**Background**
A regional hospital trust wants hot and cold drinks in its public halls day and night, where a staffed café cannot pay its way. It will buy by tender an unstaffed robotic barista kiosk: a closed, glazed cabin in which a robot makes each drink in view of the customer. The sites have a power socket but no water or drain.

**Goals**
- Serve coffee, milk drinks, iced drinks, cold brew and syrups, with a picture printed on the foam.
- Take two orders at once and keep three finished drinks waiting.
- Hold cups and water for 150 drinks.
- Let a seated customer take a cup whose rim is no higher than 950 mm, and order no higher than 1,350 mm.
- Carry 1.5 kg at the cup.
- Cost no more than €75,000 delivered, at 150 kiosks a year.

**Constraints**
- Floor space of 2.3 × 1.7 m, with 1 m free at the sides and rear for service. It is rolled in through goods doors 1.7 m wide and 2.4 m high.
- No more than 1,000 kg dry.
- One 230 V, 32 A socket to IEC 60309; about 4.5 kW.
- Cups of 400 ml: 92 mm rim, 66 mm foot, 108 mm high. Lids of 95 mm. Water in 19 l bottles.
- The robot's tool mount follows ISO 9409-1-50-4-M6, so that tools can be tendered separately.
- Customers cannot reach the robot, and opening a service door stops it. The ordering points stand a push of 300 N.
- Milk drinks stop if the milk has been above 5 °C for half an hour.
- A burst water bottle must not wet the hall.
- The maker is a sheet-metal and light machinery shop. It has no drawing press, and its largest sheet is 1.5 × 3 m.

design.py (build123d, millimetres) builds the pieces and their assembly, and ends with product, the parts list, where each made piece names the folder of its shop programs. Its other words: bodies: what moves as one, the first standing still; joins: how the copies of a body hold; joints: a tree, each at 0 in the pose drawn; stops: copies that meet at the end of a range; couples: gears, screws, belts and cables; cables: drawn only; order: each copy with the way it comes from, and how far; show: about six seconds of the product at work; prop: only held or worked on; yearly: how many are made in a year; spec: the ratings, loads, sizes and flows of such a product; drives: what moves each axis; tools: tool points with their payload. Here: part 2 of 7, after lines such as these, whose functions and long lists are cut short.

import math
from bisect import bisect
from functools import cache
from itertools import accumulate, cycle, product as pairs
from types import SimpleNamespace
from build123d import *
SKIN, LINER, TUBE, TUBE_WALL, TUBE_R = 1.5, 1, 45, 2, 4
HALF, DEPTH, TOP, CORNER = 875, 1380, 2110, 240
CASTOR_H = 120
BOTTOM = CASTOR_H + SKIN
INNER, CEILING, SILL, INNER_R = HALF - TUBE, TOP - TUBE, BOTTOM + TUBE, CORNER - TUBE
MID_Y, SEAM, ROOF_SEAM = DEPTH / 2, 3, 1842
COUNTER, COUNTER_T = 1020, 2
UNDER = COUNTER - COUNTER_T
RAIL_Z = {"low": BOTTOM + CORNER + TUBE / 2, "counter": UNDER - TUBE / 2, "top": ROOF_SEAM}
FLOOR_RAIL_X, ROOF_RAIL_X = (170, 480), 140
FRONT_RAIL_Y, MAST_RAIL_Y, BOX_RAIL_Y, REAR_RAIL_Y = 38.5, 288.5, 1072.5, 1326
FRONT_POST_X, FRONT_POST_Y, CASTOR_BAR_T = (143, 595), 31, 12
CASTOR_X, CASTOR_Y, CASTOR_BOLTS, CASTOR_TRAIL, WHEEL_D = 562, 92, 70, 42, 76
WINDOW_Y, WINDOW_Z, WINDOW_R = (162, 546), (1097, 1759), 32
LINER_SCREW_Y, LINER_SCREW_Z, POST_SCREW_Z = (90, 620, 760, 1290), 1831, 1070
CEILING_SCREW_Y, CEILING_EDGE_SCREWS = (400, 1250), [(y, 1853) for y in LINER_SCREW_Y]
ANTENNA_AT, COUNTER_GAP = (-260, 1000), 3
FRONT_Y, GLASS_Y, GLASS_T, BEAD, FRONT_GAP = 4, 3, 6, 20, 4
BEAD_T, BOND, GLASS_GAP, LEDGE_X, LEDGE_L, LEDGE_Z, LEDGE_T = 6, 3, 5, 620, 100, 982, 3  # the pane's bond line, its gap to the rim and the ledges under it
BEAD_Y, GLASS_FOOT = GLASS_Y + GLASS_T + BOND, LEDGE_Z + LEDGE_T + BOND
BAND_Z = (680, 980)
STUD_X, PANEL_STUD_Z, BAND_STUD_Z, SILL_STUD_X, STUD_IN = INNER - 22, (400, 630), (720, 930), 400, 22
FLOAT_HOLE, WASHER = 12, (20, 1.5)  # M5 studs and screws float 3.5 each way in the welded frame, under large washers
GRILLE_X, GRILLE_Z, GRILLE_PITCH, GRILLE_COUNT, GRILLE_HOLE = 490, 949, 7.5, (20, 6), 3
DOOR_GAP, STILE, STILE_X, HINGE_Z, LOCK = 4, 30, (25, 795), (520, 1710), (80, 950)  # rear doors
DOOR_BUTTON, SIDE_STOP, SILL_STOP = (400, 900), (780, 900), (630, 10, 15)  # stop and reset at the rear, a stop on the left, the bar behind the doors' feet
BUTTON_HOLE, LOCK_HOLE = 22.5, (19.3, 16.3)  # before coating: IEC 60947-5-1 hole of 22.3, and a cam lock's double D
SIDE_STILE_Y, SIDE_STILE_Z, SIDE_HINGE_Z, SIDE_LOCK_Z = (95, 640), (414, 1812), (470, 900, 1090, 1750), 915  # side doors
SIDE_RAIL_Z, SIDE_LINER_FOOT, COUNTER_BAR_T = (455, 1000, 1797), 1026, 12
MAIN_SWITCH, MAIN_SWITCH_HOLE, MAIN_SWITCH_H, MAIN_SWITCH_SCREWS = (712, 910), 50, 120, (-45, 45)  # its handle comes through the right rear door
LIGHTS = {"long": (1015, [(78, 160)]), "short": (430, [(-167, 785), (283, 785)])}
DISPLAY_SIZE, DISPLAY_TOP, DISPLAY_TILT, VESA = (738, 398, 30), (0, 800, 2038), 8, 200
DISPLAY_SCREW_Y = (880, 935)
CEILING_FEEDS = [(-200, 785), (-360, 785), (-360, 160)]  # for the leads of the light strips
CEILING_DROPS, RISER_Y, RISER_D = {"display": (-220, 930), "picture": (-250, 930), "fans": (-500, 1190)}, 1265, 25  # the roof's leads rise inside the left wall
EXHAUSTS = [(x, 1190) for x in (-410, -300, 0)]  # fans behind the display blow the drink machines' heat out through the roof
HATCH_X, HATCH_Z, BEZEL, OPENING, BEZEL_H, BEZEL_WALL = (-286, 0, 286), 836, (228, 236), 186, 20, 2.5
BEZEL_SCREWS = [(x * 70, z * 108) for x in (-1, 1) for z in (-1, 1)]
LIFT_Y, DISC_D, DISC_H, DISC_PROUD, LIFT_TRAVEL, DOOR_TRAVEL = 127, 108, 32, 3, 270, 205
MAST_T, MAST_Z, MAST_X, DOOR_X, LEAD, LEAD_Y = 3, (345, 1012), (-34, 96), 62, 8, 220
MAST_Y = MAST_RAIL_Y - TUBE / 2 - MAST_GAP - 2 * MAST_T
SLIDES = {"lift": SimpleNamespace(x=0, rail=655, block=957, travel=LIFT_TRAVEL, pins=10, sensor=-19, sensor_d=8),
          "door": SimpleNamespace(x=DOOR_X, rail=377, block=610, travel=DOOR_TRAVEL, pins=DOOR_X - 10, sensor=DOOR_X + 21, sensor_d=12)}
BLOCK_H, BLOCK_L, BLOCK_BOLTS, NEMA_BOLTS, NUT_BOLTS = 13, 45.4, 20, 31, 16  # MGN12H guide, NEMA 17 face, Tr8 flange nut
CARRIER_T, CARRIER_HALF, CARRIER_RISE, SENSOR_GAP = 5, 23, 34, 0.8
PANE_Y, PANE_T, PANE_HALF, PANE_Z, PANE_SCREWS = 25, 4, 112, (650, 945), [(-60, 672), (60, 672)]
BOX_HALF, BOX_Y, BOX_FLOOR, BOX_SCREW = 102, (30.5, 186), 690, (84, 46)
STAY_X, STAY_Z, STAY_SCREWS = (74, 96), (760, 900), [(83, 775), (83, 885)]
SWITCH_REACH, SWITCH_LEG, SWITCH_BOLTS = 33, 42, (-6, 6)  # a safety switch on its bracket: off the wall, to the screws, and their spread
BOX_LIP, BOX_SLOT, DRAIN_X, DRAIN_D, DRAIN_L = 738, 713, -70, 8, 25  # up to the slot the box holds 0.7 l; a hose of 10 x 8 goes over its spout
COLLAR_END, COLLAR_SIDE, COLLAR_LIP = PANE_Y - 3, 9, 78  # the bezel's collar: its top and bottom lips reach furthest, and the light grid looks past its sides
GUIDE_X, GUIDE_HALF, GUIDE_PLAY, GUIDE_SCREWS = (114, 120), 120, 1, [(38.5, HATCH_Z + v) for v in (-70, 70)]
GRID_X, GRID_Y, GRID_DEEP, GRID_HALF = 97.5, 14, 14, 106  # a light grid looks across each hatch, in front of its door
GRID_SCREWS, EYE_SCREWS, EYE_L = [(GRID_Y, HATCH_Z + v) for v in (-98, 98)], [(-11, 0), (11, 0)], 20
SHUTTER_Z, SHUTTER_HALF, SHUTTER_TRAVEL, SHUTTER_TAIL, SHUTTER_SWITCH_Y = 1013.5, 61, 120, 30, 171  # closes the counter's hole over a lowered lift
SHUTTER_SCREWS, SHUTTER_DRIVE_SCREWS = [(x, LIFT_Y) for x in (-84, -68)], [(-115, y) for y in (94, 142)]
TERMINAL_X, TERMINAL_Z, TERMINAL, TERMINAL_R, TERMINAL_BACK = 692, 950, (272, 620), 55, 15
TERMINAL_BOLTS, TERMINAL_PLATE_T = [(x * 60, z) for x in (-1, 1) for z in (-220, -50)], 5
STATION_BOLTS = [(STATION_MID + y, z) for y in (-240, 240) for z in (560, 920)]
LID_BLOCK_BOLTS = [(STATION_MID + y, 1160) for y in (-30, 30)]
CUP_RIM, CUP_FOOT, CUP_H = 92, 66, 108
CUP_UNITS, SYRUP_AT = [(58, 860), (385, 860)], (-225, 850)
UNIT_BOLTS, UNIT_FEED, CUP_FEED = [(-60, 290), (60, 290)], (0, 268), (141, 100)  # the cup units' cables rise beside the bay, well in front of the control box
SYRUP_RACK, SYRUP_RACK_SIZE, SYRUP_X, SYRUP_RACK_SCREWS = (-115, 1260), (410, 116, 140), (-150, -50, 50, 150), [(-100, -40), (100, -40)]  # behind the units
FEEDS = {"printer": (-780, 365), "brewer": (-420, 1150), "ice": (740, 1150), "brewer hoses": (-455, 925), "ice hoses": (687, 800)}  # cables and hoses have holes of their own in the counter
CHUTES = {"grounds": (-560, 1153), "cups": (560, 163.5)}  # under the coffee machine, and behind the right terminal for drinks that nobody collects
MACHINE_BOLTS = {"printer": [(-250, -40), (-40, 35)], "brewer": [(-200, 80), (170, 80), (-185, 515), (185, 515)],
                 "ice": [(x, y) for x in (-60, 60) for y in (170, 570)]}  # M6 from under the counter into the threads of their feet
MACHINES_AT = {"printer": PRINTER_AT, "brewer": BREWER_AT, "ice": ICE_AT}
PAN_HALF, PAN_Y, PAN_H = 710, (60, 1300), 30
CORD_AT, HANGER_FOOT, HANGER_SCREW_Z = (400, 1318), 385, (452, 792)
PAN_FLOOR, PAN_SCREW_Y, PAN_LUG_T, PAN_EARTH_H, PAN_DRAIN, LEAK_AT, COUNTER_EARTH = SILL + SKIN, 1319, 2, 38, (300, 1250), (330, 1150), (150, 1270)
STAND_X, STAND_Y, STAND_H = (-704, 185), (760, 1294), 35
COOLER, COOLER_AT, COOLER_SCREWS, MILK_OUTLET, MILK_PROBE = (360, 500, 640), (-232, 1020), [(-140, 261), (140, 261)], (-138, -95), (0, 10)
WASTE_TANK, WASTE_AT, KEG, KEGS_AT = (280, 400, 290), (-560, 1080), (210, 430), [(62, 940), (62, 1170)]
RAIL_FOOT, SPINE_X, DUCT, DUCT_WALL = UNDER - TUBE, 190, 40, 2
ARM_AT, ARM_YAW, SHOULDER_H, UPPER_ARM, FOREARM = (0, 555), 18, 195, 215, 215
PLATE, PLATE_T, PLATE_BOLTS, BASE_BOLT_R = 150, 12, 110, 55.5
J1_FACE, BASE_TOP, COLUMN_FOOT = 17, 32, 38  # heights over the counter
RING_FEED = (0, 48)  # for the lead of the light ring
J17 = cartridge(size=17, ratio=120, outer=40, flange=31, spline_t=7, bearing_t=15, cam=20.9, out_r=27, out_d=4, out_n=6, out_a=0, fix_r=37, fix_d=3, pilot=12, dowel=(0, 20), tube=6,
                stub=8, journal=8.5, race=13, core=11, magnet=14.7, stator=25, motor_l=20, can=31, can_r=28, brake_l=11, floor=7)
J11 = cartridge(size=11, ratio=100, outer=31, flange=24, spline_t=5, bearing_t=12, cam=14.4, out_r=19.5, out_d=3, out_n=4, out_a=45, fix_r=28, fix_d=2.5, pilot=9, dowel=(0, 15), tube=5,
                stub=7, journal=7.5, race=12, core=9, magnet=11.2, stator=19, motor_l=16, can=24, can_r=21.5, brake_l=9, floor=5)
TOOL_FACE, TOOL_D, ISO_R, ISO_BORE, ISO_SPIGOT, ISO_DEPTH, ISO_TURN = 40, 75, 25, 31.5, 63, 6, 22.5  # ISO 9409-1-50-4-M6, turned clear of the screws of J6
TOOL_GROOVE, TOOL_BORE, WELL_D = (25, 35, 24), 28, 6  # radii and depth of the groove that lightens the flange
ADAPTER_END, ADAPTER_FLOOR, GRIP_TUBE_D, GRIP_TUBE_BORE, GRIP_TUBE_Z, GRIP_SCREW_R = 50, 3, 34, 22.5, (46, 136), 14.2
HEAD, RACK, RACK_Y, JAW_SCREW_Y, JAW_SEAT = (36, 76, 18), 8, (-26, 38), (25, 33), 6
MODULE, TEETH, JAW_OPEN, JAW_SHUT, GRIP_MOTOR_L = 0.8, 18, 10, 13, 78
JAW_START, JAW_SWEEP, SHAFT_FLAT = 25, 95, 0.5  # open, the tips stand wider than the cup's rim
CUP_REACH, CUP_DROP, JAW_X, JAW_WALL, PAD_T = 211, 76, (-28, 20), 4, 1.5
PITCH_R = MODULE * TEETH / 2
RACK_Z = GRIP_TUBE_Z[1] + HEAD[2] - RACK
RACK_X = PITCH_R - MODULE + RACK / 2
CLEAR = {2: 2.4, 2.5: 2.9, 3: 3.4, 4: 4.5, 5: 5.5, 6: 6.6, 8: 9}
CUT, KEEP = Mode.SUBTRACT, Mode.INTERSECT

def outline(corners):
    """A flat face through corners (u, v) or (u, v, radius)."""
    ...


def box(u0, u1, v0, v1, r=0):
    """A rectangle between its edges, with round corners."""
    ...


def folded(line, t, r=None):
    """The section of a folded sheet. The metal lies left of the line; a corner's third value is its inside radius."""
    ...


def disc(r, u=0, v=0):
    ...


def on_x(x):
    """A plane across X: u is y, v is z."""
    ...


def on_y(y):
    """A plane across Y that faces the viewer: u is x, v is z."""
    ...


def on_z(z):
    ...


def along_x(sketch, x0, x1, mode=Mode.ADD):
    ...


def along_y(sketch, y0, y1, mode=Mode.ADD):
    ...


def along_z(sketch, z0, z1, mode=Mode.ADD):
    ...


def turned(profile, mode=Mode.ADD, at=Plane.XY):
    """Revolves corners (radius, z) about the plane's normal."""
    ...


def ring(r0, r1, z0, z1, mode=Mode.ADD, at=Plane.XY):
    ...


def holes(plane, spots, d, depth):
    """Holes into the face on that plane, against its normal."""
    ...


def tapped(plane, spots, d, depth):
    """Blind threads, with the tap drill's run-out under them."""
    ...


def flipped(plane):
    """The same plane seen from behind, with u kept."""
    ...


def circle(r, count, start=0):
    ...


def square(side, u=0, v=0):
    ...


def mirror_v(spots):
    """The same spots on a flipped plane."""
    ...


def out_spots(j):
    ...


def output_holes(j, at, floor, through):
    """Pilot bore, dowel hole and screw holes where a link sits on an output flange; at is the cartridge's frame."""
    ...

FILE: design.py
@cache
def make_base():
    """The flange of J1 is screwed to its floor; the column's skirt turns inside its rim."""
    with BuildPart() as p:
        turned([(0, PLATE_T), (61, PLATE_T), (61, PLATE_T + 4), (57, PLATE_T + 9), (55, BASE_TOP), (45.5, BASE_TOP), (45, BASE_TOP - 0.5), (45, J1_FACE), (0, J1_FACE)])
        output_holes(J17, flipped(on_z(J1_FACE)), J1_FACE - PLATE_T, J1_FACE - PLATE_T)
        holes(on_z(J1_FACE), circle(BASE_BOLT_R, 4, 30), CLEAR[5], J1_FACE - PLATE_T)
        holes(on_z(BASE_TOP), circle(BASE_BOLT_R, 4, 30), 10, BASE_TOP - J1_FACE)
        holes(on_z(BASE_TOP), [RING_FEED], 3.4, BASE_TOP - PLATE_T)
    return p.part


@cache
def make_light_ring():
    with BuildPart() as p:
        ring(45, 51, BASE_TOP, COLUMN_FOOT - 0.6)
    return p.part


# ======================================================================== Gripper
ISO_SCREWS, ISO_PIN = circle(ISO_R, 4, ISO_TURN), circle(ISO_R, 1, ISO_TURN - 45)
TUBE_SCREWS, TUBE_PIN, HEAD_PINS = circle(GRIP_SCREW_R, 4, ISO_TURN + 45), circle(GRIP_SCREW_R, 1, ISO_TURN), circle(GRIP_SCREW_R, 4, 45)[1:3]
TUBE_SCREW_SINK, PIN_IN = 3.2, 4


@cache
def tool_flange_blank():
    r, bore, spigot, step = TOOL_D / 2, ISO_BORE / 2, ISO_SPIGOT / 2 - 0.01, TOOL_FACE - ISO_DEPTH
    with BuildPart() as p:
        turned([(J11.pilot, 0.5), (J11.pilot + 0.5, 0), (J11.flange, 0), (J11.flange, 1), (r - 0.5, 1), (r, 1.5), (r, step - 0.5), (r - 0.5, step), (spigot, step), (spigot, TOOL_FACE - 0.5),
                (spigot - 0.5, TOOL_FACE), (bore + 0.5, TOOL_FACE), (bore, TOOL_FACE - 0.5), (bore, step), (TOOL_BORE / 2, step), (TOOL_BORE / 2, 8), (J11.pilot, 8)])
    return p.part


@cache
def make_tool_flange():
    """Its face is ISO 9409-1-50-4-M6: spigot 63 h8, bore 31.5 H7, four M6 and a pin hole 6 H7. The wells of its own screws open into the bore."""
    with BuildPart() as p:
        add(tool_flange_blank())
        output_holes(J11, Plane.XY, J11.floor, 8)
        ring(*TOOL_GROOVE[:2], 0, TOOL_GROOVE[2], CUT)
        holes(on_z(TOOL_FACE), out_spots(J11), WELL_D, TOOL_FACE - J11.floor)
        for k in range(J11.out_n):
            along_z(Rot(0, 0, J11.out_a + 90 * k) * box(0, J11.out_r, -WELL_D / 2, WELL_D / 2), TOOL_FACE - ISO_DEPTH, TOOL_FACE, CUT)
        tapped(on_z(TOOL_FACE), ISO_SCREWS, 6, 11)
        holes(on_z(TOOL_FACE), ISO_PIN, 6.02, 8)
    return p.part


@cache
def gripper_adapter_blank():
    r, recess, socket, skirt = TOOL_D / 2 - 0.5, ISO_SPIGOT / 2 + 0.015, GRIP_TUBE_D / 2 + 0.015, TOOL_FACE - ISO_DEPTH + 0.3
    with BuildPart() as p:
        turned([(8, TOOL_FACE), (recess, TOOL_FACE), (recess, skirt + 0.5), (recess + 0.5, skirt), (r, skirt), (r, ADAPTER_END - 8), (r - 4, ADAPTER_END - 5),
                (socket + 4, ADAPTER_END), (socket + 0.5, ADAPTER_END), (socket, ADAPTER_END - 0.5), (socket, GRIP_TUBE_Z[0]), (8, GRIP_TUBE_Z[0])])
    return p.part


@cache
def make_gripper_adapter():
    """Centred on the flange's spigot and clocked by its pin; the tube is pinned in its socket and drawn down by four screws."""
    under = flipped(on_z(TOOL_FACE))
    with BuildPart() as p:
        add(gripper_adapter_blank())
        holes(on_z(TOOL_FACE + ADAPTER_FLOOR), ISO_SCREWS, CLEAR[6], ADAPTER_FLOOR)
        holes(on_z(ADAPTER_END), ISO_SCREWS, 11, ADAPTER_END - TOOL_FACE - ADAPTER_FLOOR)
        holes(under, mirror_v(ISO_PIN), 5.98, 6)
        holes(under, mirror_v(TUBE_SCREWS), CLEAR[3], GRIP_TUBE_Z[0] - TOOL_FACE)
        holes(under, mirror_v(TUBE_SCREWS), 6, TUBE_SCREW_SINK)
        holes(under, mirror_v(TUBE_PIN), 2.02, GRIP_TUBE_Z[0] - TOOL_FACE)
    return p.part


SET_SCREWS = [Plane((*spot, z), z_dir=(*spot, 0)) for spot in circle(GRIP_TUBE_D / 2, 1, 50) for z in (80, 91, 102)]  # they steady the motor


@cache
def make_gripper_tube():
    """Screwed and pinned at both ends, so that the jaws stand level at the zero of J6."""
    r, bore, (z0, z1) = GRIP_TUBE_D / 2, GRIP_TUBE_BORE / 2, GRIP_TUBE_Z
    with BuildPart() as p:
        turned([(bore, z0), (r - 0.4, z0), (r, z0 + 0.4), (r, z1 - 0.4), (r - 0.4, z1), (bore, z1)])
        tapped(on_z(z1), circle(GRIP_SCREW_R, 2, 90), 3, 8)
        holes(on_z(z1), HEAD_PINS, 1.98, PIN_IN + 1)
        tapped(flipped(on_z(z0)), mirror_v(TUBE_SCREWS), 3, 9)
        holes(flipped(on_z(z0)), mirror_v(TUBE_PIN), 1.98, PIN_IN + 1)
        for at in SET_SCREWS:
            holes(at, [(0, 0)], 3, r - bore + 0.5)
    return p.part


@cache
def make_gripper_head():
    """Two ways for the racks, with a pocket for the pinion between them"""
    (high, wide, long), z0 = HEAD, GRIP_TUBE_Z[1]
    with BuildPart() as p:
        along_z(box(-high / 2, high / 2, -wide / 2, wide / 2, 3), z0, z0 + long)
        for side in (-1, 1):
            along_z(box(side * RACK_X - RACK / 2 - 0.04, side * RACK_X + RACK / 2 + 0.04, -wide, wide), RACK_Z - 0.06, z0 + long, CUT)
        along_z(box(-7, 7, -19, 19, 3.5), z0 + 4, z0 + long, CUT)
        holes(on_z(z0 + 4), [(0, 0)], 10, 4)
        holes(on_z(z0 + 4), circle(8.5, 2, 90), CLEAR[2], 4)
        holes(on_z(z0 + 4), circle(GRIP_SCREW_R, 2, 90), CLEAR[3], 4)
        holes(on_z(RACK_Z), HEAD_PINS, 2.02, RACK_Z - z0)
        tapped(on_z(z0 + long), circle(28, 2, 90), 3, 7)
        holes(on_x(high / 2), [(0, z0 + 7)], 3, high / 2)  # way for the key to the pinion's set screw
    return p.part


@cache
def make_rack_cover():
    (high, wide, long), z = HEAD, GRIP_TUBE_Z[1] + HEAD[2]
    half = [(high / 2, -wide / 2, 3), (high / 2, 7, 2), (RACK_X - RACK / 2 - 0.5, 7, 1), (RACK_X - RACK / 2 - 0.5, wide / 2, 2)]
    with BuildPart() as p:
        along_z(outline(half + [(-x, -y, r) for x, y, r in half]), z, z + 2)
        holes(on_z(z + 2), circle(28, 2, 90), CLEAR[3], 2)
    return p.part


def gear_outline(module, teeth, backlash):
    """Involute teeth at 20 degrees, with one tooth on +x."""
    pitch, pressure = module * teeth / 2, math.radians(20)
    base, tip, root = pitch * math.cos(pressure), pitch + module, pitch - 1.25 * module
    involute = lambda a: math.tan(a) - a
    half = lambda r: (math.pi * module / 2 - backlash) / (2 * pitch) + involute(pressure) - involute(math.acos(min(base / r, 1)))
    at = lambda r, a: (r * math.cos(a), r * math.sin(a))
    edges, step = [], 2 * math.pi / teeth
    for a in (k * step for k in range(teeth)):
        for side in (-1, 1):
            edges.append(Edge.make_line(at(root, a + side * half(base)), at(base, a + side * half(base))))
            edges.append(Edge.make_three_point_arc(*[at(r, a + side * half(r)) for r in (base, pitch, tip)]))
        edges.append(Edge.make_three_point_arc(at(tip, a - half(tip)), at(tip, a), at(tip, a + half(tip))))
        edges.append(Edge.make_three_point_arc(at(root, a + half(base)), at(root, a + step / 2), at(root, a + step - half(base))))
    return Face(Wire(edges))


@cache
def make_pinion():
    with BuildPart() as p:
        along_z(gear_outline(MODULE, TEETH, 0.06), RACK_Z + 0.2, RACK_Z + RACK - 0.4)
        ring(0, 5, RACK_Z - 5.6, RACK_Z + 0.2)
        holes(on_z(RACK_Z + RACK), [(0, 0)], 4.02, 14)
        holes(on_x(5), [(0, RACK_Z - 3)], 2.5, 5)
    return p.part


RACK_GAPS = [k * math.pi * MODULE for k in range(-9, 8)]


@cache
def make_rack():
    """Teeth toward -x; the jaw is screwed to its outer end."""
    root, tip, lean = PITCH_R + 1.25 * MODULE, PITCH_R - MODULE, math.tan(math.radians(20))
    width = lambda x: math.pi * MODULE / 4 + 0.03 - (x - PITCH_R) * lean
    with BuildPart() as p:
        along_z(box(tip, tip + RACK, *RACK_Y), RACK_Z, RACK_Z + RACK)
        extrude([on_z(RACK_Z) * outline([(tip, y - width(tip)), (root, y - width(root)), (root, y + width(root)), (tip, y + width(tip))]) for y in RACK_GAPS], amount=RACK, mode=CUT)
        holes(on_z(RACK_Z + RACK), [(RACK_X, y) for y in JAW_SCREW_Y], 2.5, RACK)
    return p.part


def cup_radius(height):
    """Outside of the cup's wall, at that height over its foot."""
    return CUP_FOOT / 2 + (CUP_RIM / 2 - 2 - CUP_FOOT / 2) * height / CUP_H


def cup_sector(inner, outer, x0, x1, start, sweep):
    """Part of a shell round the held cup, so far off its wall; angles count from the tool's side."""
    at = Plane((0, 0, CUP_REACH), x_dir=(0, math.sin(math.radians(start)), -math.cos(math.radians(start))), z_dir=(1, 0, 0))
    r0, r1 = cup_radius(x0 + CUP_DROP), cup_radius(x1 + CUP_DROP)
    revolve(at.location * (Plane.XZ * outline([(r0 + inner, x0), (r0 + outer, x0), (r1 + outer, x1), (r1 + inner, x1)])), Axis(at.origin, at.z_dir), sweep)


@cache
def make_jaw(side):
    """Curved to the cup's taper; side 1 rides on the upper rack, side -1 on the lower."""
    foot, spots = RACK_Z + RACK, [(side * RACK_X, side * y) for y in JAW_SCREW_Y]
    with BuildPart() as p:
        cup_sector(PAD_T, PAD_T + JAW_WALL, *JAW_X, JAW_START if side > 0 else -JAW_START - JAW_SWEEP, JAW_SWEEP)
        along_z(box(side * RACK_X - 3.7, side * RACK_X + 3.7, side * 21, side * 37), foot, foot + 4.2)
        along_x(outline([(side * 21, foot + 4.2), (side * 37, foot + 4.2), (side * 37, foot + 8), (side * 42, CUP_REACH - 13), (side * 36.5, CUP_REACH - 24), (side * 29, CUP_REACH - 33), (side * 21, CUP_REACH - 38.5)]), -14, 14)
        holes(on_z(foot + JAW_SEAT), spots, CLEAR[2.5], JAW_SEAT)
        holes(on_z(CUP_REACH), spots, 5, CUP_REACH - foot - JAW_SEAT)
        with BuildPart(mode=CUT):
            cup_sector(-20, PAD_T, *JAW_X, 0, 360)
    return p.part


@cache
def make_jaw_pad():
    with BuildPart() as p:
        cup_sector(0, PAD_T, JAW_X[0] + 2, JAW_X[1] - 2, 62, 56)
    return p.part


@cache
def make_gripper_motor():
    """Its spring-applied brake keeps the jaws shut on the cup when the power goes."""
    z = GRIP_TUBE_Z[1]
    with BuildPart() as p:
        turned([(0, z - GRIP_MOTOR_L), (11, z - GRIP_MOTOR_L), (11, z), (5, z), (5, z + 2), (2.03, z + 2), (2.03, z - 10), (0, z - 10)])
        holes(on_z(z), circle(8.5, 2, 90), 2, 5)
    return p.part


@cache
def make_gripper_motor_shaft():
    with BuildPart() as p:
        ring(0, 2, GRIP_TUBE_Z[1] - 9.9, RACK_Z + RACK - 1)
        along_z(box(2 - SHAFT_FLAT, 3, -3, 3), GRIP_TUBE_Z[1] + 4, RACK_Z + RACK, CUT)
    return p.part


@cache
def make_cup():
    top = cup_radius(CUP_H)
    with BuildPart() as p:
        turned([(0, 5), (cup_radius(5) - 0.8, 5), (CUP_FOOT / 2 - 0.8, 0), (CUP_FOOT / 2, 0), (cup_radius(CUP_H - 3), CUP_H - 3), (CUP_RIM / 2, CUP_H - 3, 1.2), (CUP_RIM / 2, CUP_H, 1.2),
                (top - 0.8, CUP_H), (cup_radius(5.8) - 0.8, 5.8), (0, 5.8)])
    return p.part


# ======================================================================== Frame
def tube_section(side=TUBE):
    a, b = side / 2, side / 2 - TUBE_WALL
    return box(-a, a, -a, a, TUBE_R) - box(-b, b, -b, b, TUBE_R - TUBE_WALL)


def cabin_section(inset):
    return box(inset - HALF, HALF - inset, BOTTOM + inset, TOP - inset, CORNER - inset)


@cache
def make_half_hoop():
    """The right half of a hoop, bent from square tube; two are welded together at top and bottom. The front hoop is the rim."""
    with BuildPart() as bore:
        along_y(cabin_section(TUBE_WALL) - cabin_section(TUBE - TUBE_WALL), TUBE_WALL, TUBE - TUBE_WALL)
        fillet([e for f in bore.faces().filter_by(Axis.Y) for e in f.edges()], TUBE_R - TUBE_WALL)
    with BuildPart() as p:
        along_y(cabin_section(0) - cabin_section(TUBE), 0, TUBE)
        fillet([e for f in p.faces().filter_by(Axis.Y) for e in f.edges()], TUBE_R)
        add(bore.part, mode=CUT)
        split(bisect_by=Plane.YZ)
    return p.part


@cache
def make_long_rail(piece="Long rail"):
    """From hoop to hoop, or behind a side door from the post"""
    with BuildPart() as p:
        along_y(tube_section(), MID_Y + TUBE / 2 if piece == "Counter rail" else TUBE, DEPTH - TUBE)
        rivet_holes(piece)
        if piece in ("Counter rail", "Top rail"):
            holes(on_z(TUBE / 2), [(0, RISER_Y)], RISER_D, TUBE)
    return p.part


@cache
def make_counter_bar():
    """Carries the cross rails across a side door's opening, and leaves room for the door's stiles"""
    with BuildPart() as p:
        along_y(box(0, COUNTER_BAR_T, RAIL_FOOT, UNDER), TUBE, MID_Y - TUBE / 2)
    return p.part


BOX_SCREWS = [(x + side * BOX_SCREW[0], BOX_SCREW[1]) for x in HATCH_X for side in (-1, 1)]
SWITCH_X = (-330, 330)
SWITCH_SCREWS = [(x + side * 15, REAR_RAIL_Y) for x in SWITCH_X for side in (-1, 1)]


@cache
def make_cross_rail(piece="Cross rail"):
    """From wall to wall"""
    with BuildPart() as p:
        along_x(tube_section(), -INNER, INNER)
        rivet_holes(piece)
    return p.part


@cache
def make_post(piece, below, above):
    """One stands on the other between the sill and the top rail, behind the seam of the side panels"""
    with BuildPart() as p:
        along_z(tube_section(), RAIL_Z[below] + TUBE / 2, UNDER if above == "counter" else RAIL_Z[above] - TUBE / 2)
        rivet_holes(piece)
    return p.part


@cache
def make_front_post():
    """Backs the folded edges of the front panel and the band against a push"""
    with BuildPart() as p:
        along_z(tube_section(STILE), SILL, UNDER - TUBE)
    return p.part


@cache
def make_box_hanger():
    """Under the box rail, behind the control box"""
    with BuildPart() as p:
        along_z(tube_section(STILE), HANGER_FOOT, UNDER - TUBE)
        rivet_holes("Box hanger")
    return p.part


@cache
def make_sill_stop():
    """The rear doors' feet close against it"""
    half, deep, high = SILL_STOP
    with BuildPart() as p:
        along_x(box(DEPTH - SKIN - deep, DEPTH - SKIN, SILL, SILL + high), -half, half)
    return p.part


CASTOR_SPOTS = [(x, y) for x in (-CASTOR_X, CASTOR_X) for y in (CASTOR_Y, DEPTH - CASTOR_Y)]


@cache
def make_castor_bar():
    with BuildPart() as p:
        along_y(box(-50, 50, 0, CASTOR_BAR_T), TUBE, DEPTH - TUBE)
        holes(on_z(CASTOR_BAR_T), square(CASTOR_BOLTS, 0, CASTOR_Y) + square(CASTOR_BOLTS, 0, DEPTH - CASTOR_Y), 8, CASTOR_BAR_T)
    return p.part


ARM_PLATE = (200, 160, 12)
CROSS_Y = [ARM_AT[1] + side * (ARM_PLATE[1] + TUBE) / 2 for side in (-1, 1)]


@cache
def make_arm_plate():
    wide, deep, thick = ARM_PLATE
    with BuildPart() as p:
        along_z(box(-wide / 2, wide / 2, -deep / 2, deep / 2, 2), 0, thick)
        holes(on_z(thick), square(PLATE_BOLTS), CLEAR[8], thick)
        holes(on_z(thick), [(0, 0)], 40, thick)
        holes(on_z(thick), [RING_FEED], CLEAR[8], thick)
    return p.part

@cache
def make_panel_tab():
    """Welded inside the rim, it takes a stud of the front panel; two more are the ledges on which the control box stands"""
    with BuildPart() as p:
        along_y(folded([(0, 30), (0, 0), (38, 0)], 3), -18, 18)
        holes(on_z(3), [(STUD_IN, 0)], FLOAT_HOLE, 3)
    return p.part


@cache
def make_terminal_plate():
    """Welded inside the rim: it holds the band's end, and takes a lean on the terminal. The left one is turned over"""
    face, t = on_y(-TERMINAL_PLATE_T / 2), TERMINAL_PLATE_T
    with BuildPart() as p:
        along_y(box(TERMINAL_X - 80, INNER, BAND_Z[0] + 20, BAND_Z[1] - 30, 3), -t / 2, t / 2)
        holes(face, [s for s in BAND_STUDS + terminal_spots(TERMINAL_BOLTS) if s[0] > 0], FLOAT_HOLE, t)
        holes(face, terminal_spots([TERMINAL_FEED])[1:], 44, t)
    return p.part


@cache
def make_glazing_bead():
    """Flat bar inside the rim, to which the front pane is bonded."""
    line = [(INNER, COUNTER + 2), (INNER, CEILING, INNER_R - BEAD), (-INNER, CEILING, INNER_R - BEAD), (-INNER, COUNTER + 2)]
    with BuildPart() as p:
        along_y(folded(line, BEAD), BEAD_Y, BEAD_Y + BEAD_T)
    return p.part


# ======================================================================== Skins
BELLY_EDGE = BOTTOM + CORNER + 2


@cache
def make_roof():
    edge = ROOF_SEAM + SEAM / 2
    with BuildPart() as p:
        along_y(folded([(-HALF, edge), (-HALF, TOP, CORNER), (HALF, TOP, CORNER), (HALF, edge)], SKIN), TUBE_R, DEPTH - TUBE_R)
        extrude([on_z(TOP) * box(x - 50, x + 50, y + v - 3, y + v + 3, 2.9) for x, y in EXHAUSTS for v in range(-48, 49, 12)], amount=SKIN, mode=CUT)  # vents
        holes(on_z(TOP + SKIN), [ANTENNA_AT], 16.5, SKIN)
    return p.part


@cache
def make_belly():
    with BuildPart() as p:
        along_y(folded([(HALF, BELLY_EDGE), (HALF, BOTTOM, CORNER), (-HALF, BOTTOM, CORNER), (-HALF, BELLY_EDGE)], SKIN), TUBE_R, DEPTH - TUBE_R)
        holes(on_z(BOTTOM), [s for x, y in CASTOR_SPOTS for s in square(CASTOR_BOLTS, x, y)], CLEAR[8], SKIN)
        holes(on_z(BOTTOM), [CORD_AT], 25.4, SKIN)
        holes(on_z(BOTTOM), [PAN_DRAIN], 46, SKIN)
    return p.part


def window(grow=0):
    return box(WINDOW_Y[0] - grow, WINDOW_Y[1] + grow, WINDOW_Z[0] - grow, WINDOW_Z[1] + grow, WINDOW_R + grow)


@cache
def make_side_panel(kind):
    """The front ones have the window, and are doors; the right rear one carries the station, the left rear one a stop button."""
    y0, y1 = (TUBE + 6, MID_Y - SEAM / 2) if kind == "window" else (MID_Y + SEAM / 2, DEPTH - TUBE_R)
    with BuildPart() as p:
        along_x(box(y0, y1, BELLY_EDGE + SEAM, ROOF_SEAM - SEAM / 2, 1), 0, SKIN)
        if kind == "window":
            along_x(window(), 0, SKIN, CUT)
        if kind == "station":
            holes(on_x(SKIN), STATION_BOLTS + LID_BLOCK_BOLTS, CLEAR[4], SKIN)
        if kind == "plain":
            holes(on_x(SKIN), [SIDE_STOP], BUTTON_HOLE, SKIN)
    return p.part


SIDE_PANE_T = 4


@cache
def make_side_pane():
    with BuildPart() as p:
        along_x(window(15), 0, SIDE_PANE_T)
    return p.part


@cache
def make_window_reveal():
    """A rolled hoop from the liner to the pane."""
    with BuildPart() as p:
        along_x(window(SKIN) - window(), 0, STILE - SIDE_PANE_T - 1)
        along_y(box(-1, TUBE, WINDOW_Z[0] - 3, WINDOW_Z[0] + 1), sum(WINDOW_Y) / 2 - 0.25, sum(WINDOW_Y) / 2 + 0.25, CUT)
    return p.part


def liner_screws(front):
    spots = [(y, LINER_SCREW_Z) for y in LINER_SCREW_Y] + [(MID_Y + y, POST_SCREW_Z) for y in (-12, 12)]
    return [s for s in spots if (s[0] < MID_Y) == front]


@cache
def make_wall_liner(front):
    y0, y1 = (TUBE - 12, MID_Y - 1) if front else (MID_Y + 1, DEPTH - TUBE + 9)
    with BuildPart() as p:
        along_x(box(y0, y1, COUNTER + 0.5, ROOF_SEAM, 1), 0, LINER)
        holes(on_x(LINER), liner_screws(front), CLEAR[4], LINER)
    return p.part


# ---- Both window panels are doors: the left one for coffee machine, printer, syrups and filter, the right one for arm, ice and water
SIDE_HINGE, SIDE_SWING, SIDE_PIN = (HALF + SKIN, TUBE + 2.5), 182, 18
SIDE_SCREW_Z, SIDE_LOCK_SCREWS = (1070, 1790), [(0, SIDE_LOCK_Z + v) for v in (-20, 20)]
SIDE_SCREWS = [(y, z) for y in SIDE_STILE_Y for z in SIDE_SCREW_Z]


@cache
def make_door_surround():
    """What stays of the wall's liner, over and behind the door."""
    with BuildPart() as p:
        add(make_wall_liner(True))
        along_x(box(0, MID_Y - TUBE / 2, UNDER - 20, ROOF_SEAM - TUBE / 2, 5), 0, LINER, CUT)
    return p.part


@cache
def make_side_stile():
    """Two stiles of the door's whole height and three rails make a closed frame."""
    with BuildPart() as p:
        along_z(tube_section(STILE), *SIDE_STILE_Z)
        rivet_holes("Side stile")
    return p.part


@cache
def make_side_door_rail():
    with BuildPart() as p:
        along_y(tube_section(STILE), SIDE_STILE_Y[0] + STILE / 2, SIDE_STILE_Y[1] - STILE / 2)
    return p.part


@cache
def make_side_door_liner():
    with BuildPart() as p:
        along_x(box(SIDE_STILE_Y[0] - STILE / 2, SIDE_STILE_Y[1] + STILE / 2, SIDE_LINER_FOOT, SIDE_STILE_Z[1], 3) - window(), 0, LINER)
        holes(on_x(LINER), SIDE_SCREWS, CLEAR[4], LINER)
    return p.part


@cache
def make_side_hinge_leaf(moving, hand):
    """Weld-on lift-off hinge, with its knuckles in the seam behind the rim; origin on the pin, where the door's knuckle stands on the frame's."""
    inner, outer = -hand * (SKIN + 2), -hand * SKIN
    with BuildPart() as p:
        along_z(box(inner, outer, 3.2, 28) if moving else box(-hand * 28, -hand * 3.7, -2.5, -0.5), -30, 30)
        along_z(disc(3) + (box(inner, outer, 0, 4) if moving else box(-hand * 4, 0, -2.5, -0.5)), *((0, 30) if moving else (-30, 0)))
        ring(0, 1.55 if moving else 1.5, 0, SIDE_PIN + moving, CUT if moving else Mode.ADD)
    return p.part


@cache
def make_side_lock():
    """On the post. A spring holds its bolt behind the striker's head; the safety relay frees it when the PLC asks and the arm stands, or a hand does, through the rear door."""
    with BuildPart() as p:
        along_x(box(SIDE_STILE_Y[1] - 20, MID_Y + 15, SIDE_LOCK_Z - 32, SIDE_LOCK_Z + 32, 4), INNER - 28, INNER)
        holes(on_x(INNER), [(SIDE_STILE_Y[1], SIDE_LOCK_Z)], 14, 22)
        holes(on_x(INNER), [(MID_Y + u, z) for u, z in SIDE_LOCK_SCREWS], CLEAR[4], 28)
    return p.part


@cache
def make_striker():
    with BuildPart() as p:
        turned([(0, -8), (2, -8), (2, 0), (7, 0), (7, 4), (3.5, 4), (3.5, 27), (5, 27), (5, 29), (2, 33), (0, 33)])
    return p.part


@cache
def make_ceiling():
    """Screwed to the roof rails, and along both edges to the top rails; its legs spring in as it is slid into the cabin."""
    line = [(INNER, ROOF_SEAM + 1), (INNER, CEILING, INNER_R - SKIN), (-INNER, CEILING, INNER_R - SKIN), (-INNER, ROOF_SEAM + 1)]
    with BuildPart() as p:
        along_y(folded(line, SKIN), TUBE - 12, DEPTH - TUBE + 9)
        holes(on_z(CEILING), [(side * ROOF_RAIL_X, y) for side in (-1, 1) for y in CEILING_SCREW_Y + DISPLAY_SCREW_Y], CLEAR[4], SKIN)
        holes(on_x(INNER), CEILING_EDGE_SCREWS, CLEAR[4], 2 * INNER)
        holes(on_z(CEILING), CEILING_DROPS.values(), 16, SKIN)
        holes(on_z(CEILING), CEILING_FEEDS, 8, SKIN)
        holes(on_z(CEILING), EXHAUSTS, FAN_BORE, SKIN)
        rivet_holes("Ceiling")
    return p.part


def around(places, spots):
    return [(x + u, y + v) for x, y in places for u, v in spots]


@cache
def make_counter():
    """Bedded in sealant, which also fills the gap along the walls."""
    with BuildPart() as p:
        along_x(folded([(REAR_RAIL_Y + TUBE / 2 - 3, COUNTER), (BEAD_Y, COUNTER), (BEAD_Y, LEDGE_Z + LEDGE_T + 1)], COUNTER_T), COUNTER_GAP - INNER, INNER - COUNTER_GAP)
        holes(on_z(COUNTER), [(x, LIFT_Y) for x in HATCH_X] + list(CHUTES.values()), DISC_D + 3, COUNTER_T)
        holes(on_z(COUNTER), square(PLATE_BOLTS, *ARM_AT), CLEAR[8], COUNTER_T)
        holes(on_z(COUNTER), [ARM_AT] + list(FEEDS.values()), 40, COUNTER_T)
        holes(on_z(COUNTER), around([SYRUP_AT], [UNIT_FEED]), 32, COUNTER_T)
        holes(on_z(COUNTER), around([ARM_AT], [RING_FEED]) + around(CUP_UNITS, [CUP_FEED]), 16, COUNTER_T)
        holes(on_z(COUNTER), around(CUP_UNITS + [SYRUP_AT], UNIT_BOLTS) + around([SYRUP_RACK], SYRUP_RACK_SCREWS) + [COUNTER_EARTH], CLEAR[4], COUNTER_T)
        holes(on_z(COUNTER), [s for name, at in MACHINES_AT.items() for s in around([at], MACHINE_BOLTS[name])], CLEAR[6], COUNTER_T)
    return p.part


@cache
def make_floor_pan():
    """The leak tray: with waste tank and kegs in it, it takes 44 l, and all electrics but the leak sensor stand above its rim. A channel with its two ends TIG-welded in all round"""
    front, rear = PAN_Y
    with BuildPart() as p:
        along_x(folded([(front, PAN_H), (front, 0), (rear, 0), (rear, PAN_H)], SKIN), -PAN_HALF, PAN_HALF)
        holes(on_z(SKIN), [PAN_DRAIN], BUTTON_HOLE, SKIN)
    return p.part


@cache
def make_floor_pan_end():
    front, rear = PAN_Y[0] + SKIN, PAN_Y[1] - SKIN
    with BuildPart() as p:
        along_x(outline([(front, SKIN, SKIN), (rear, SKIN, SKIN), (rear, PAN_H), (front, PAN_H)]), -SKIN / 2, SKIN / 2)
    return p.part


@cache
def make_pan_lug():
    """Welded to the pan's rear wall and screwed to a floor rail; one takes the pan's earth wire"""
    with BuildPart() as p:
        along_x(folded([(PAN_Y[1], PAN_EARTH_H + 7), (PAN_Y[1], 0), (PAN_SCREW_Y + 13, 0)], PAN_LUG_T), -15, 15)
        holes(on_z(PAN_LUG_T), [(0, PAN_SCREW_Y)], FLOAT_HOLE, PAN_LUG_T)
        holes(on_y(PAN_Y[1]), [(0, PAN_EARTH_H)], CLEAR[4], PAN_LUG_T)
    return p.part


@cache
def make_store_stand():
    """Welded in the pan: the cooler is screwed on top, and the waste tank and the kegs stand in its windows"""
    (front, rear), play = STAND_Y, 3
    wide, deep = WASTE_TANK[0] / 2 + play, WASTE_TANK[1] / 2 + play
    cut_outs = [Pos(*WASTE_AT) * box(-2 * wide, wide, -deep, deep, 15), Pos(*COOLER_AT) * box(-150, 150, -220, 220, 15), *(disc(KEG[0] / 2 + play, *at) for at in KEGS_AT)]
    with BuildPart() as p:
        along_x(folded([(rear, 0), (rear, STAND_H), (front, STAND_H), (front, 0)], SKIN), *STAND_X)
        for cut_out in cut_outs:
            along_z(cut_out, STAND_H - SKIN, STAND_H, CUT)
        rivet_holes("Store stand")
    return p.part


PANEL_STUDS = [(side * STUD_X, z) for side in (-1, 1) for z in PANEL_STUD_Z] + [(side * SILL_STUD_X, SILL + STUD_IN) for side in (-1, 1)]
BAND_STUDS = [(side * STUD_X, z) for side in (-1, 1) for z in BAND_STUD_Z]
FRONT_HALF, FRONT_FLANGE, FRONT_BEND = INNER - FRONT_GAP, 11.5, 2.5


@cache
def make_front_panel():
    top, low, r = BAND_Z[0] - SEAM, SILL + FRONT_GAP, INNER_R - FRONT_GAP
    with BuildPart() as p:
        along_x(folded([(FRONT_Y + FRONT_FLANGE, top), (FRONT_Y, top), (FRONT_Y, low)], SKIN, FRONT_BEND), -FRONT_HALF, FRONT_HALF)
        along_y(outline([(-FRONT_HALF, low, r), (FRONT_HALF, low, r), (FRONT_HALF, top + 1), (-FRONT_HALF, top + 1)]), 0, 30, KEEP)
        holes(on_y(FRONT_Y), PANEL_STUDS, 5, SKIN)
    return p.part


def terminal_spots(spots):
    return [(side * TERMINAL_X + u, TERMINAL_Z + v) for side in (-1, 1) for u, v in spots]


TERMINAL_FEED = (0, -135)


@cache
def make_band():
    """With the three hatches, and a speaker grille beside each terminal."""
    (low, top), back, (across, up), collar = BAND_Z, FRONT_Y + FRONT_FLANGE, GRILLE_COUNT, OPENING / 2 + BEZEL_WALL + 0.5
    grille = [(side * GRILLE_X + (i - (across - 1) / 2) * GRILLE_PITCH, GRILLE_Z + (k - (up - 1) / 2) * GRILLE_PITCH) for side in (-1, 1) for i in range(across) for k in range(up)]
    with BuildPart() as p:
        along_x(folded([(back, top), (FRONT_Y, top), (FRONT_Y, low), (back, low)], SKIN, FRONT_BEND), -FRONT_HALF, FRONT_HALF)
        for x in HATCH_X:
            along_y(box(x - collar, x + collar, HATCH_Z - collar, HATCH_Z + collar, 17), FRONT_Y, FRONT_Y + SKIN, CUT)
        holes(on_y(FRONT_Y), [(x + u, HATCH_Z + v) for x in HATCH_X for u, v in BEZEL_SCREWS], 3.4, SKIN)
        holes(on_y(FRONT_Y), grille, GRILLE_HOLE, SKIN)
        holes(on_y(FRONT_Y), BAND_STUDS, 5, SKIN)
        holes(on_y(FRONT_Y), terminal_spots(TERMINAL_BOLTS), CLEAR[5], SKIN)
        holes(on_y(FRONT_Y), terminal_spots([TERMINAL_FEED]), 20, SKIN)
    return p.part


def pane_outline(inset, low):
    half, top, r = INNER - inset, CEILING - inset, INNER_R - inset
    return outline([(-half, low), (half, low), (half, top, r), (-half, top, r)])


@cache
def make_front_pane():
    """Stands on two setting blocks and is bonded all round, 15 wide on the bead and 28 on the counter's lip; it touches no steel."""
    with BuildPart() as p:
        along_y(pane_outline(GLASS_GAP, GLASS_FOOT), GLASS_Y, GLASS_Y + GLASS_T)
    return p.part


@cache
def make_glazing_bond():
    """Takes up the welded bead's waviness and the cabin's racking"""
    with BuildPart() as p:
        along_y(pane_outline(GLASS_GAP, GLASS_FOOT) - pane_outline(BEAD, COUNTER - 2 * COUNTER_T), BEAD_Y - BOND, BEAD_Y)
    return p.part


@cache
def make_pane_ledge():
    """Welded to the front rail behind a terminal, it carries half of the pane's weight"""
    with BuildPart() as p:
        along_z(box(-LEDGE_L / 2, LEDGE_L / 2, GLASS_Y, FRONT_RAIL_Y - TUBE / 2), 0, LEDGE_T)
    return p.part


@cache
def make_setting_block():
    with BuildPart() as p:
        along_z(box(-LEDGE_L / 2, LEDGE_L / 2, GLASS_Y, GLASS_Y + GLASS_T + 2), 0, BOND)
    return p.part


# ---- Rear doors; drawn for the right side, with y = 0 in the sheet's middle, so that the left one is the same piece turned over
STILE_Z, DOOR_SCREWS = {"Lock stile": (190, 2040), "Hinge stile": (380, 1860)}, [(x, z) for x in STILE_X for z in (1070, 1820)]
HINGE_AT, HINGE_PIN = (INNER - DOOR_GAP / 2, DEPTH + 6), 30


def door_outline(low, low_r):
    r = INNER_R - DOOR_GAP
    return outline([(DOOR_GAP, low, 2), (INNER - DOOR_GAP, low, low_r), (INNER - DOOR_GAP, CEILING - DOOR_GAP, r), (DOOR_GAP, CEILING - DOOR_GAP, 2)])


@cache
def make_rear_door():
    with BuildPart() as p:
        along_y(door_outline(SILL + DOOR_GAP, INNER_R - DOOR_GAP), -SKIN / 2, SKIN / 2)
        extrude([on_y(-SKIN) * box(x, x + 200, z, z + 8, 3.9) for x in (180, 420) for z in range(280, 440, 20)], amount=-2 * SKIN, mode=CUT)  # vents
        along_y(Pos(*LOCK) * (disc(LOCK_HOLE[0] / 2) & box(-LOCK_HOLE[1] / 2, LOCK_HOLE[1] / 2, -20, 20)), -SKIN, SKIN, CUT)
        holes(on_y(-SKIN / 2), [DOOR_BUTTON], BUTTON_HOLE, SKIN)
        holes(on_y(-SKIN / 2), [MAIN_SWITCH], MAIN_SWITCH_HOLE, SKIN)
    return p.part


@cache
def make_door_stile(piece):
    with BuildPart() as p:
        along_z(tube_section(STILE), *STILE_Z[piece])
        rivet_holes(piece)
    return p.part


@cache
def make_door_liner():
    with BuildPart() as p:
        along_y(door_outline(COUNTER + 3, 2), -LINER / 2, LINER / 2)
        holes(on_y(-LINER / 2), DOOR_SCREWS, CLEAR[4], LINER)
    return p.part


@cache
def make_door_seal():
    """On the lock stile; it meets that of the other door."""
    edge = STILE_X[0] - STILE / 2
    with BuildPart() as p:
        along_z(outline([(edge, -6), (edge, 6), (0.1, 6, 4), (0.1, -6, 4)]), *STILE_Z["Lock stile"])
    return p.part


@cache
def make_hinge_leaf(moving, hand):
    """Weld-on lift-off hinge: the frame's leaf has the lower knuckle and the pin. A shut door cannot rise in its hoop."""
    side = -hand if moving else hand
    with BuildPart() as p:
        along_z(box(side * 6.5, side * 38, -6, 0), -50, 50)
        along_z(disc(6) + box(0, side * 7, -6, 0), *((0, 50) if moving else (-50, 0)))
        ring(0, 3.05 if moving else 3, 0, HINGE_PIN + moving, CUT if moving else Mode.ADD)
    return p.part


LOCK_GRIP = DEPTH - (REAR_RAIL_Y - TUBE / 2) + 1  # the cam passes the rail with 1 to spare


@cache
def make_lock_barrel():
    with BuildPart() as p:
        turned([(5.05, 4), (12, 4), (14, 0), (9.5, 0), (9.5, 0.1 - LOCK_GRIP), (5.05, 0.1 - LOCK_GRIP)])
        for side in (-1, 1):
            along_z(box(-10, 10, side * 8, side * 10), -LOCK_GRIP, 0, CUT)
    return p.part


@cache
def make_lock_plug():
    with BuildPart() as p:
        ring(0, 5, -LOCK_GRIP, 4)
        along_z(box(-3, 3, -3, 3), -LOCK_GRIP - 2.8, -LOCK_GRIP)
        along_z(box(-1, 1, -4, 4), 0, 4, CUT)
        holes(flipped(on_z(-LOCK_GRIP - 2.8)), [(0, 0)], 4, 11)
    return p.part


@cache
def make_lock_cam():
    """On the plug's square; it is drawn unlocked, and turns up behind the rear rail."""
    with BuildPart() as p:
        along_z(box(-9, 9, -9, 42, 4) - box(-3.03, 3.03, -3.03, 3.03), -LOCK_GRIP - 3, -LOCK_GRIP)
    return p.part


# ---- Castors: once the kiosk is in place a foot in each fork is wound down; it is not drawn
@cache
def make_castor_plate():
    with BuildPart() as p:
        along_z(box(-46, 46, -46, 46, 10), CASTOR_H - 6, CASTOR_H)
        ring(0, 38, CASTOR_H - 18, CASTOR_H - 6)
        ring(0, 10, CASTOR_H - 30, CASTOR_H - 18)
        holes(on_z(CASTOR_H), square(CASTOR_BOLTS), CLEAR[8], 6)
    return p.part


@cache
def make_castor_fork():
    axle, top = WHEEL_D / 2, CASTOR_H - 18
    with BuildPart() as p:
        along_x(outline([(46, top - 12), (46, 22, 10), (-10, 20, 20), (-CASTOR_TRAIL - 24, 10, 20), (-CASTOR_TRAIL - 24, axle + 26, 20), (-22, top - 12)]), -28, 28)
        along_x(disc(axle + 3, -CASTOR_TRAIL, axle), -21, 21, CUT)
        ring(0, 41, top - 14, top)
        along_x(disc(6, -CASTOR_TRAIL, axle), -28, 28)
        for side in (-1, 1):
            along_x(disc(11, -CASTOR_TRAIL, axle), *sorted((side * 28, side * 30)))
        holes(on_z(top), [(0, 0)], 20.1, 12)
    return p.part


@cache
def make_castor_wheel():
    with BuildPart() as p:
        turned([(6.05, -20.9), (12, -20.9), (12, -19.5), (WHEEL_D / 2, -19.5, 6), (WHEEL_D / 2, 19.5, 6), (12, 19.5), (12, 20.9), (6.05, 20.9)])
    return p.part


# ---- Display and lights
DISPLAY_AT = Plane(DISPLAY_TOP, x_dir=(1, 0, 0), z_dir=(0, -math.cos(math.radians(DISPLAY_TILT)), -math.sin(math.radians(DISPLAY_TILT))))
VESA_SPOTS = square(VESA, 0, -DISPLAY_SIZE[1] / 2)  # VESA 200


@cache
def make_display():
    wide, high, deep = DISPLAY_SIZE
    with BuildPart() as p:
        along_z(box(-wide / 2, wide / 2, -high, 0, 4), -deep, 0)
        along_z(box(8 - wide / 2, wide / 2 - 8, 13 - high, -8), -2, 0, CUT)
        holes(flipped(on_z(-deep)), [(u, -v) for u, v in VESA_SPOTS], 6, 12)
    return p.part


@cache
def make_display_panel():
    wide, high, deep = DISPLAY_SIZE
    with BuildPart() as p:
        along_z(box(8 - wide / 2, wide / 2 - 8, 13 - high, -8), -2, -1)
    return p.part


@cache
def make_display_bracket():
    """Hangs from the roof rails and tilts the display"""
    back, top = DISPLAY_AT.offset(-DISPLAY_SIZE[2]), CEILING - SKIN
    foot = back.from_local_coords((0, -DISPLAY_SIZE[1] + 75, 0))
    knee = foot.Y - (top - foot.Z) * math.tan(math.radians(DISPLAY_TILT))
    with BuildPart() as p:
        along_x(folded([(DISPLAY_SCREW_Y[1] + 20, top), (knee, top), (foot.Y, foot.Z)], 3), -ROOF_RAIL_X - 20, ROOF_RAIL_X + 20)
        holes(on_z(top), [(side * ROOF_RAIL_X, y) for side in (-1, 1) for y in DISPLAY_SCREW_Y], CLEAR[4], 3)
        holes(back, VESA_SPOTS, CLEAR[6], 3)
        extrude(back * box(-70, 70, -290, -60, 20), amount=-3, mode=CUT)
    return p.part


@cache
def make_light_strip(kind):
    half = LIGHTS[kind][0] / 2
    with BuildPart() as p:
        along_x(outline([(-9, 0), (-9, -7, 3), (9, -7, 3), (9, 0)]), -half, half)
    return p.part


@cache
def make_speaker():
    with BuildPart() as p:
        along_y(box(-78, 78, -24, 21, 5), 0, 38)
        along_y(box(-74, 74, -19, 18, 4), 0, 3, CUT)
    return p.part


@cache
def make_antenna():
    """On the roof, outside all steel"""
    with BuildPart() as p:
        turned([(0, -12), (8, -12), (8, 0), (40, 0), (38, 15, 6), (0, 15)])
    return p.part


# ======================================================================== Hatches: x from the hatch's middle
def bezel_funnel(grow, y0, y1):
    """The hatch's opening, which narrows by 1 degree toward the back."""
    half = OPENING / 2 + grow - (y0 - FRONT_Y) * math.tan(math.radians(1))
    with BuildPart() as p:
        extrude(flipped(on_y(y0)) * box(-half, half, -half, half, half - OPENING / 2 + 14), amount=y1 - y0, taper=1)
    return p.part


def bezel_frame(inset):
    wide, high = BEZEL[0] / 2 - inset, BEZEL[1] / 2 - inset
    with BuildPart() as p:
        extrude(on_y(FRONT_Y) * box(-wide, wide, -high, high, 36 - inset), amount=BEZEL_H - inset, taper=1)
        add(bezel_funnel(inset, FRONT_Y - BEZEL_H - 1, FRONT_Y + 1), mode=CUT)
        fillet(p.faces().sort_by(Axis.Y)[0].edges(), 8 - inset)
    return p.part


@cache
def make_bezel():
    """A moulded shell, with a collar through the band and four screw bosses."""
    with BuildPart() as p:
        add(bezel_frame(0))
        add(bezel_frame(BEZEL_WALL), mode=CUT)
        add(bezel_funnel(BEZEL_WALL, FRONT_Y, COLLAR_END))
        add(bezel_funnel(0, FRONT_Y, PANE_Y), mode=CUT)
        for side in (-1, 1):
            along_z(outline([(side * COLLAR_LIP, COLLAR_SIDE), (side * BEZEL[0], COLLAR_SIDE), (side * BEZEL[0], PANE_Y), (side * (COLLAR_LIP - 1), PANE_Y)]), -BEZEL[1], BEZEL[1], CUT)
        extrude([on_y(FRONT_Y) * disc(2.8, *spot) for spot in BEZEL_SCREWS], amount=BEZEL_H - 1.5, taper=-1)
        extrude([on_y(FRONT_Y) * disc(1.25, *spot) for spot in BEZEL_SCREWS], amount=BEZEL_H - 3, taper=0.6, mode=CUT)
    return p.part


@cache
def make_hatch_door():
    with BuildPart() as p:
        along_y(box(-PANE_HALF, PANE_HALF, *PANE_Z, 6), PANE_Y, PANE_Y + PANE_T)
        holes(on_y(PANE_Y), PANE_SCREWS, CLEAR[4], PANE_T)
    return p.part


BOX_EYE = Plane((-BOX_HALF, LIFT_Y, 800), x_dir=(0, 0, 1), z_dir=(1, 0, 0))  # sees whether the cup has been taken
DRAIN_AT = (DRAIN_X, BOX_FLOOR + DRAIN_D / 2 - 1)  # its bore is flush with the floor
# The door's switch looks down on its carrier, which moves straight away from it: it is off within 6, while the door still laps the bezel's lip by 10
HATCH_SWITCH = Plane((SLIDES["door"].sensor, MAST_Y - SWITCH_REACH, SLIDES["door"].block + CARRIER_RISE + BLOCK_H), x_dir=(-1, 0, 0), z_dir=(0, 0, -1))
SHUTTER_SWITCH = Plane((BOX_HALF - SWITCH_REACH, SHUTTER_SWITCH_Y, SHUTTER_Z - BLOCK_H), x_dir=(0, -1, 0), z_dir=(0, 0, 1))  # sees the shutter's nose over the last 6 of its way


@cache
def make_photo_sensor():
    """Its face lies behind a sheet, at z = 0"""
    with BuildPart() as p:
        along_z(box(-16, 16, -6, 6, 1.5), -EYE_L, 0)
        holes(Plane.XY, [(0, 0)], 7, 0.5)
        holes(Plane.XY, EYE_SCREWS, 3, 6)
    return p.part


def eye_holes(face):
    """Where a photo sensor looks through a sheet."""
    holes(face, [(0, 0)], 8, SKIN)
    holes(face, EYE_SCREWS, CLEAR[3], SKIN)


@cache
def make_light_grid():
    """Sender or receiver, drawn for the right side. A finger breaks its beams 11 before it reaches the door's path"""
    with BuildPart() as p:
        along_x(box(GRID_Y - GRID_DEEP / 2, GRID_Y + GRID_DEEP / 2, HATCH_Z - GRID_HALF, HATCH_Z + GRID_HALF, 2), GRID_X, GUIDE_X[0])
        holes(on_x(GUIDE_X[0]), GRID_SCREWS, 3, 6)
    return p.part


def guide_section():
    """Corners (x, y) of a door guide: its foot on the box's wall, the door's groove, and the wing for the light grid."""
    wall, (web, outer), front, back = BOX_HALF + SKIN, GUIDE_X, PANE_Y - GUIDE_PLAY, PANE_Y + PANE_T + GUIDE_PLAY
    nose, lip, tail = GRID_Y - GRID_DEEP / 2, GRID_Y + GRID_DEEP / 2, 46
    return [(web, nose), (outer, nose), (outer, tail), (wall, tail), (wall, back), (web, back), (web, front), (wall, front), (wall, lip), (web, lip)]


@cache
def make_door_guide():
    """The door never leaves its groove, which keeps it 2 or more from the bezel. The left one is turned over"""
    with BuildPart() as p:
        along_z(outline(guide_section()), HATCH_Z - GUIDE_HALF, HATCH_Z + GUIDE_HALF)
        holes(on_x(GUIDE_X[1]), GRID_SCREWS, CLEAR[3], GUIDE_X[1] - GUIDE_X[0])
        tapped(flipped(on_x(BOX_HALF + SKIN)), mirror_v(GUIDE_SCREWS), 3, 9)
    return p.part

@cache
def make_pickup_box():
    """The lift's arm runs in the slot of its back; below the slot it is a sump, which drains to the waste tank."""
    (front, back), outer, top = BOX_Y, BOX_HALF + SKIN, UNDER - TUBE
    with BuildPart() as p:
        along_z(folded([(outer, front), (outer, back + SKIN), (-outer, back + SKIN), (-outer, front)], SKIN), BOX_FLOOR - 4, top - 2 * SKIN)
        for side in (-1, 1):
            line = [(side * outer, top - 10), (side * outer, top), (side * (BOX_SCREW[0] - 14), top)]
            along_y(folded(line[::side], SKIN), front, 2 * BOX_SCREW[1] - front)
        (shelf, first), (shelf, last) = SHUTTER_DRIVE_SCREWS
        along_y(folded([(-BOX_HALF, top - 10), (-BOX_HALF, top), (shelf - 8, top)], SKIN), first - 12, last + 12)
        holes(on_z(top), SHUTTER_DRIVE_SCREWS, CLEAR[4], SKIN)
        holes(on_x(outer), [(SHUTTER_SWITCH_Y + v, SHUTTER_SWITCH.origin.Z - SWITCH_LEG) for v in SWITCH_BOLTS], CLEAR[4], SKIN)
        along_y(box(-CARRIER_HALF - 2.5, CARRIER_HALF + 2.5, BOX_SLOT, top + 5, 3), back, back + SKIN, CUT)
        holes(on_y(back), [DRAIN_AT], DRAIN_D - 2, SKIN)
        holes(on_x(outer), GUIDE_SCREWS, CLEAR[3], 2 * outer)
        eye_holes(BOX_EYE)
        holes(on_z(top), [(side * BOX_SCREW[0], BOX_SCREW[1]) for side in (-1, 1)], FLOAT_HOLE, SKIN)
    return p.part


@cache
def make_pickup_floor():
    """Its front is folded up to the hatch's sill; TIG-welded into the box all round."""
    (front, back), under = BOX_Y, BOX_FLOOR - SKIN
    with BuildPart() as p:
        along_x(folded([(front, BOX_LIP), (front, under), (back, under)], SKIN), -BOX_HALF, BOX_HALF)
        along_z(outline([(-BOX_HALF, front), (BOX_HALF, front), (BOX_HALF, back, SKIN), (-BOX_HALF, back, SKIN)]), under, BOX_LIP, KEEP)
    return p.part


@cache
def make_drain_spout():
    with BuildPart() as p:
        ring(DRAIN_D / 2 - 1, DRAIN_D / 2, 0, DRAIN_L)
    return p.part


@cache
def make_box_stay():
    """Ties the box, and with it the door's guides, to the mast that carries the door"""
    (left, right), front = STAY_X, BOX_Y[1] + SKIN
    with BuildPart() as p:
        along_z(folded([(left, front), (right, front), (right, MAST_Y), (left, MAST_Y)], SKIN), *STAY_Z)
        rivet_holes("Box stay")
    return p.part


@cache
def make_switch_bracket():
    """Origin on the switch's axis, which looks along z"""
    with BuildPart() as p:
        along_x(folded([(SWITCH_REACH, -SWITCH_LEG - 8), (SWITCH_REACH, 0), (-12, 0)], MAST_T), -12, 12)
        holes(Plane.XY, [(0, 0)], SLIDES["door"].sensor_d, MAST_T)
        holes(on_y(SWITCH_REACH - MAST_T), [(u, -SWITCH_LEG) for u in SWITCH_BOLTS], 4, MAST_T)
    return p.part


@cache
def make_shutter():
    """Drawn shut. A hand that pushes it up presses it against the counter"""
    half, tail, nose, tip = SHUTTER_HALF, -SHUTTER_HALF - SHUTTER_TAIL, SHUTTER_SWITCH_Y - LIFT_Y, SHUTTER_SWITCH.origin.X + 3
    with BuildPart() as p:
        along_z(Pos(0, LIFT_Y) * outline([(-half, -half, 4), (half, -half, 4), (half, nose - 8, 2), (tip, nose - 8, 2), (tip, half, 4), (-half, half, 4), (-half, 30, 4), (tail, 14, 4), (tail, -14, 4),
                                          (-half, -30, 4)]), SHUTTER_Z, SHUTTER_Z + SKIN)
        holes(on_z(SHUTTER_Z + SKIN), SHUTTER_SCREWS, CLEAR[3], SKIN)
    return p.part


def carriage_section(play, top):
    half = [(14 + play, 988 - play), (14 + play, 995 + play), (10 + play, 995 + play), (10 + play, top)]
    return outline([(LIFT_Y + v, z) for v, z in half] + [(LIFT_Y - v, z) for v, z in half[::-1]])
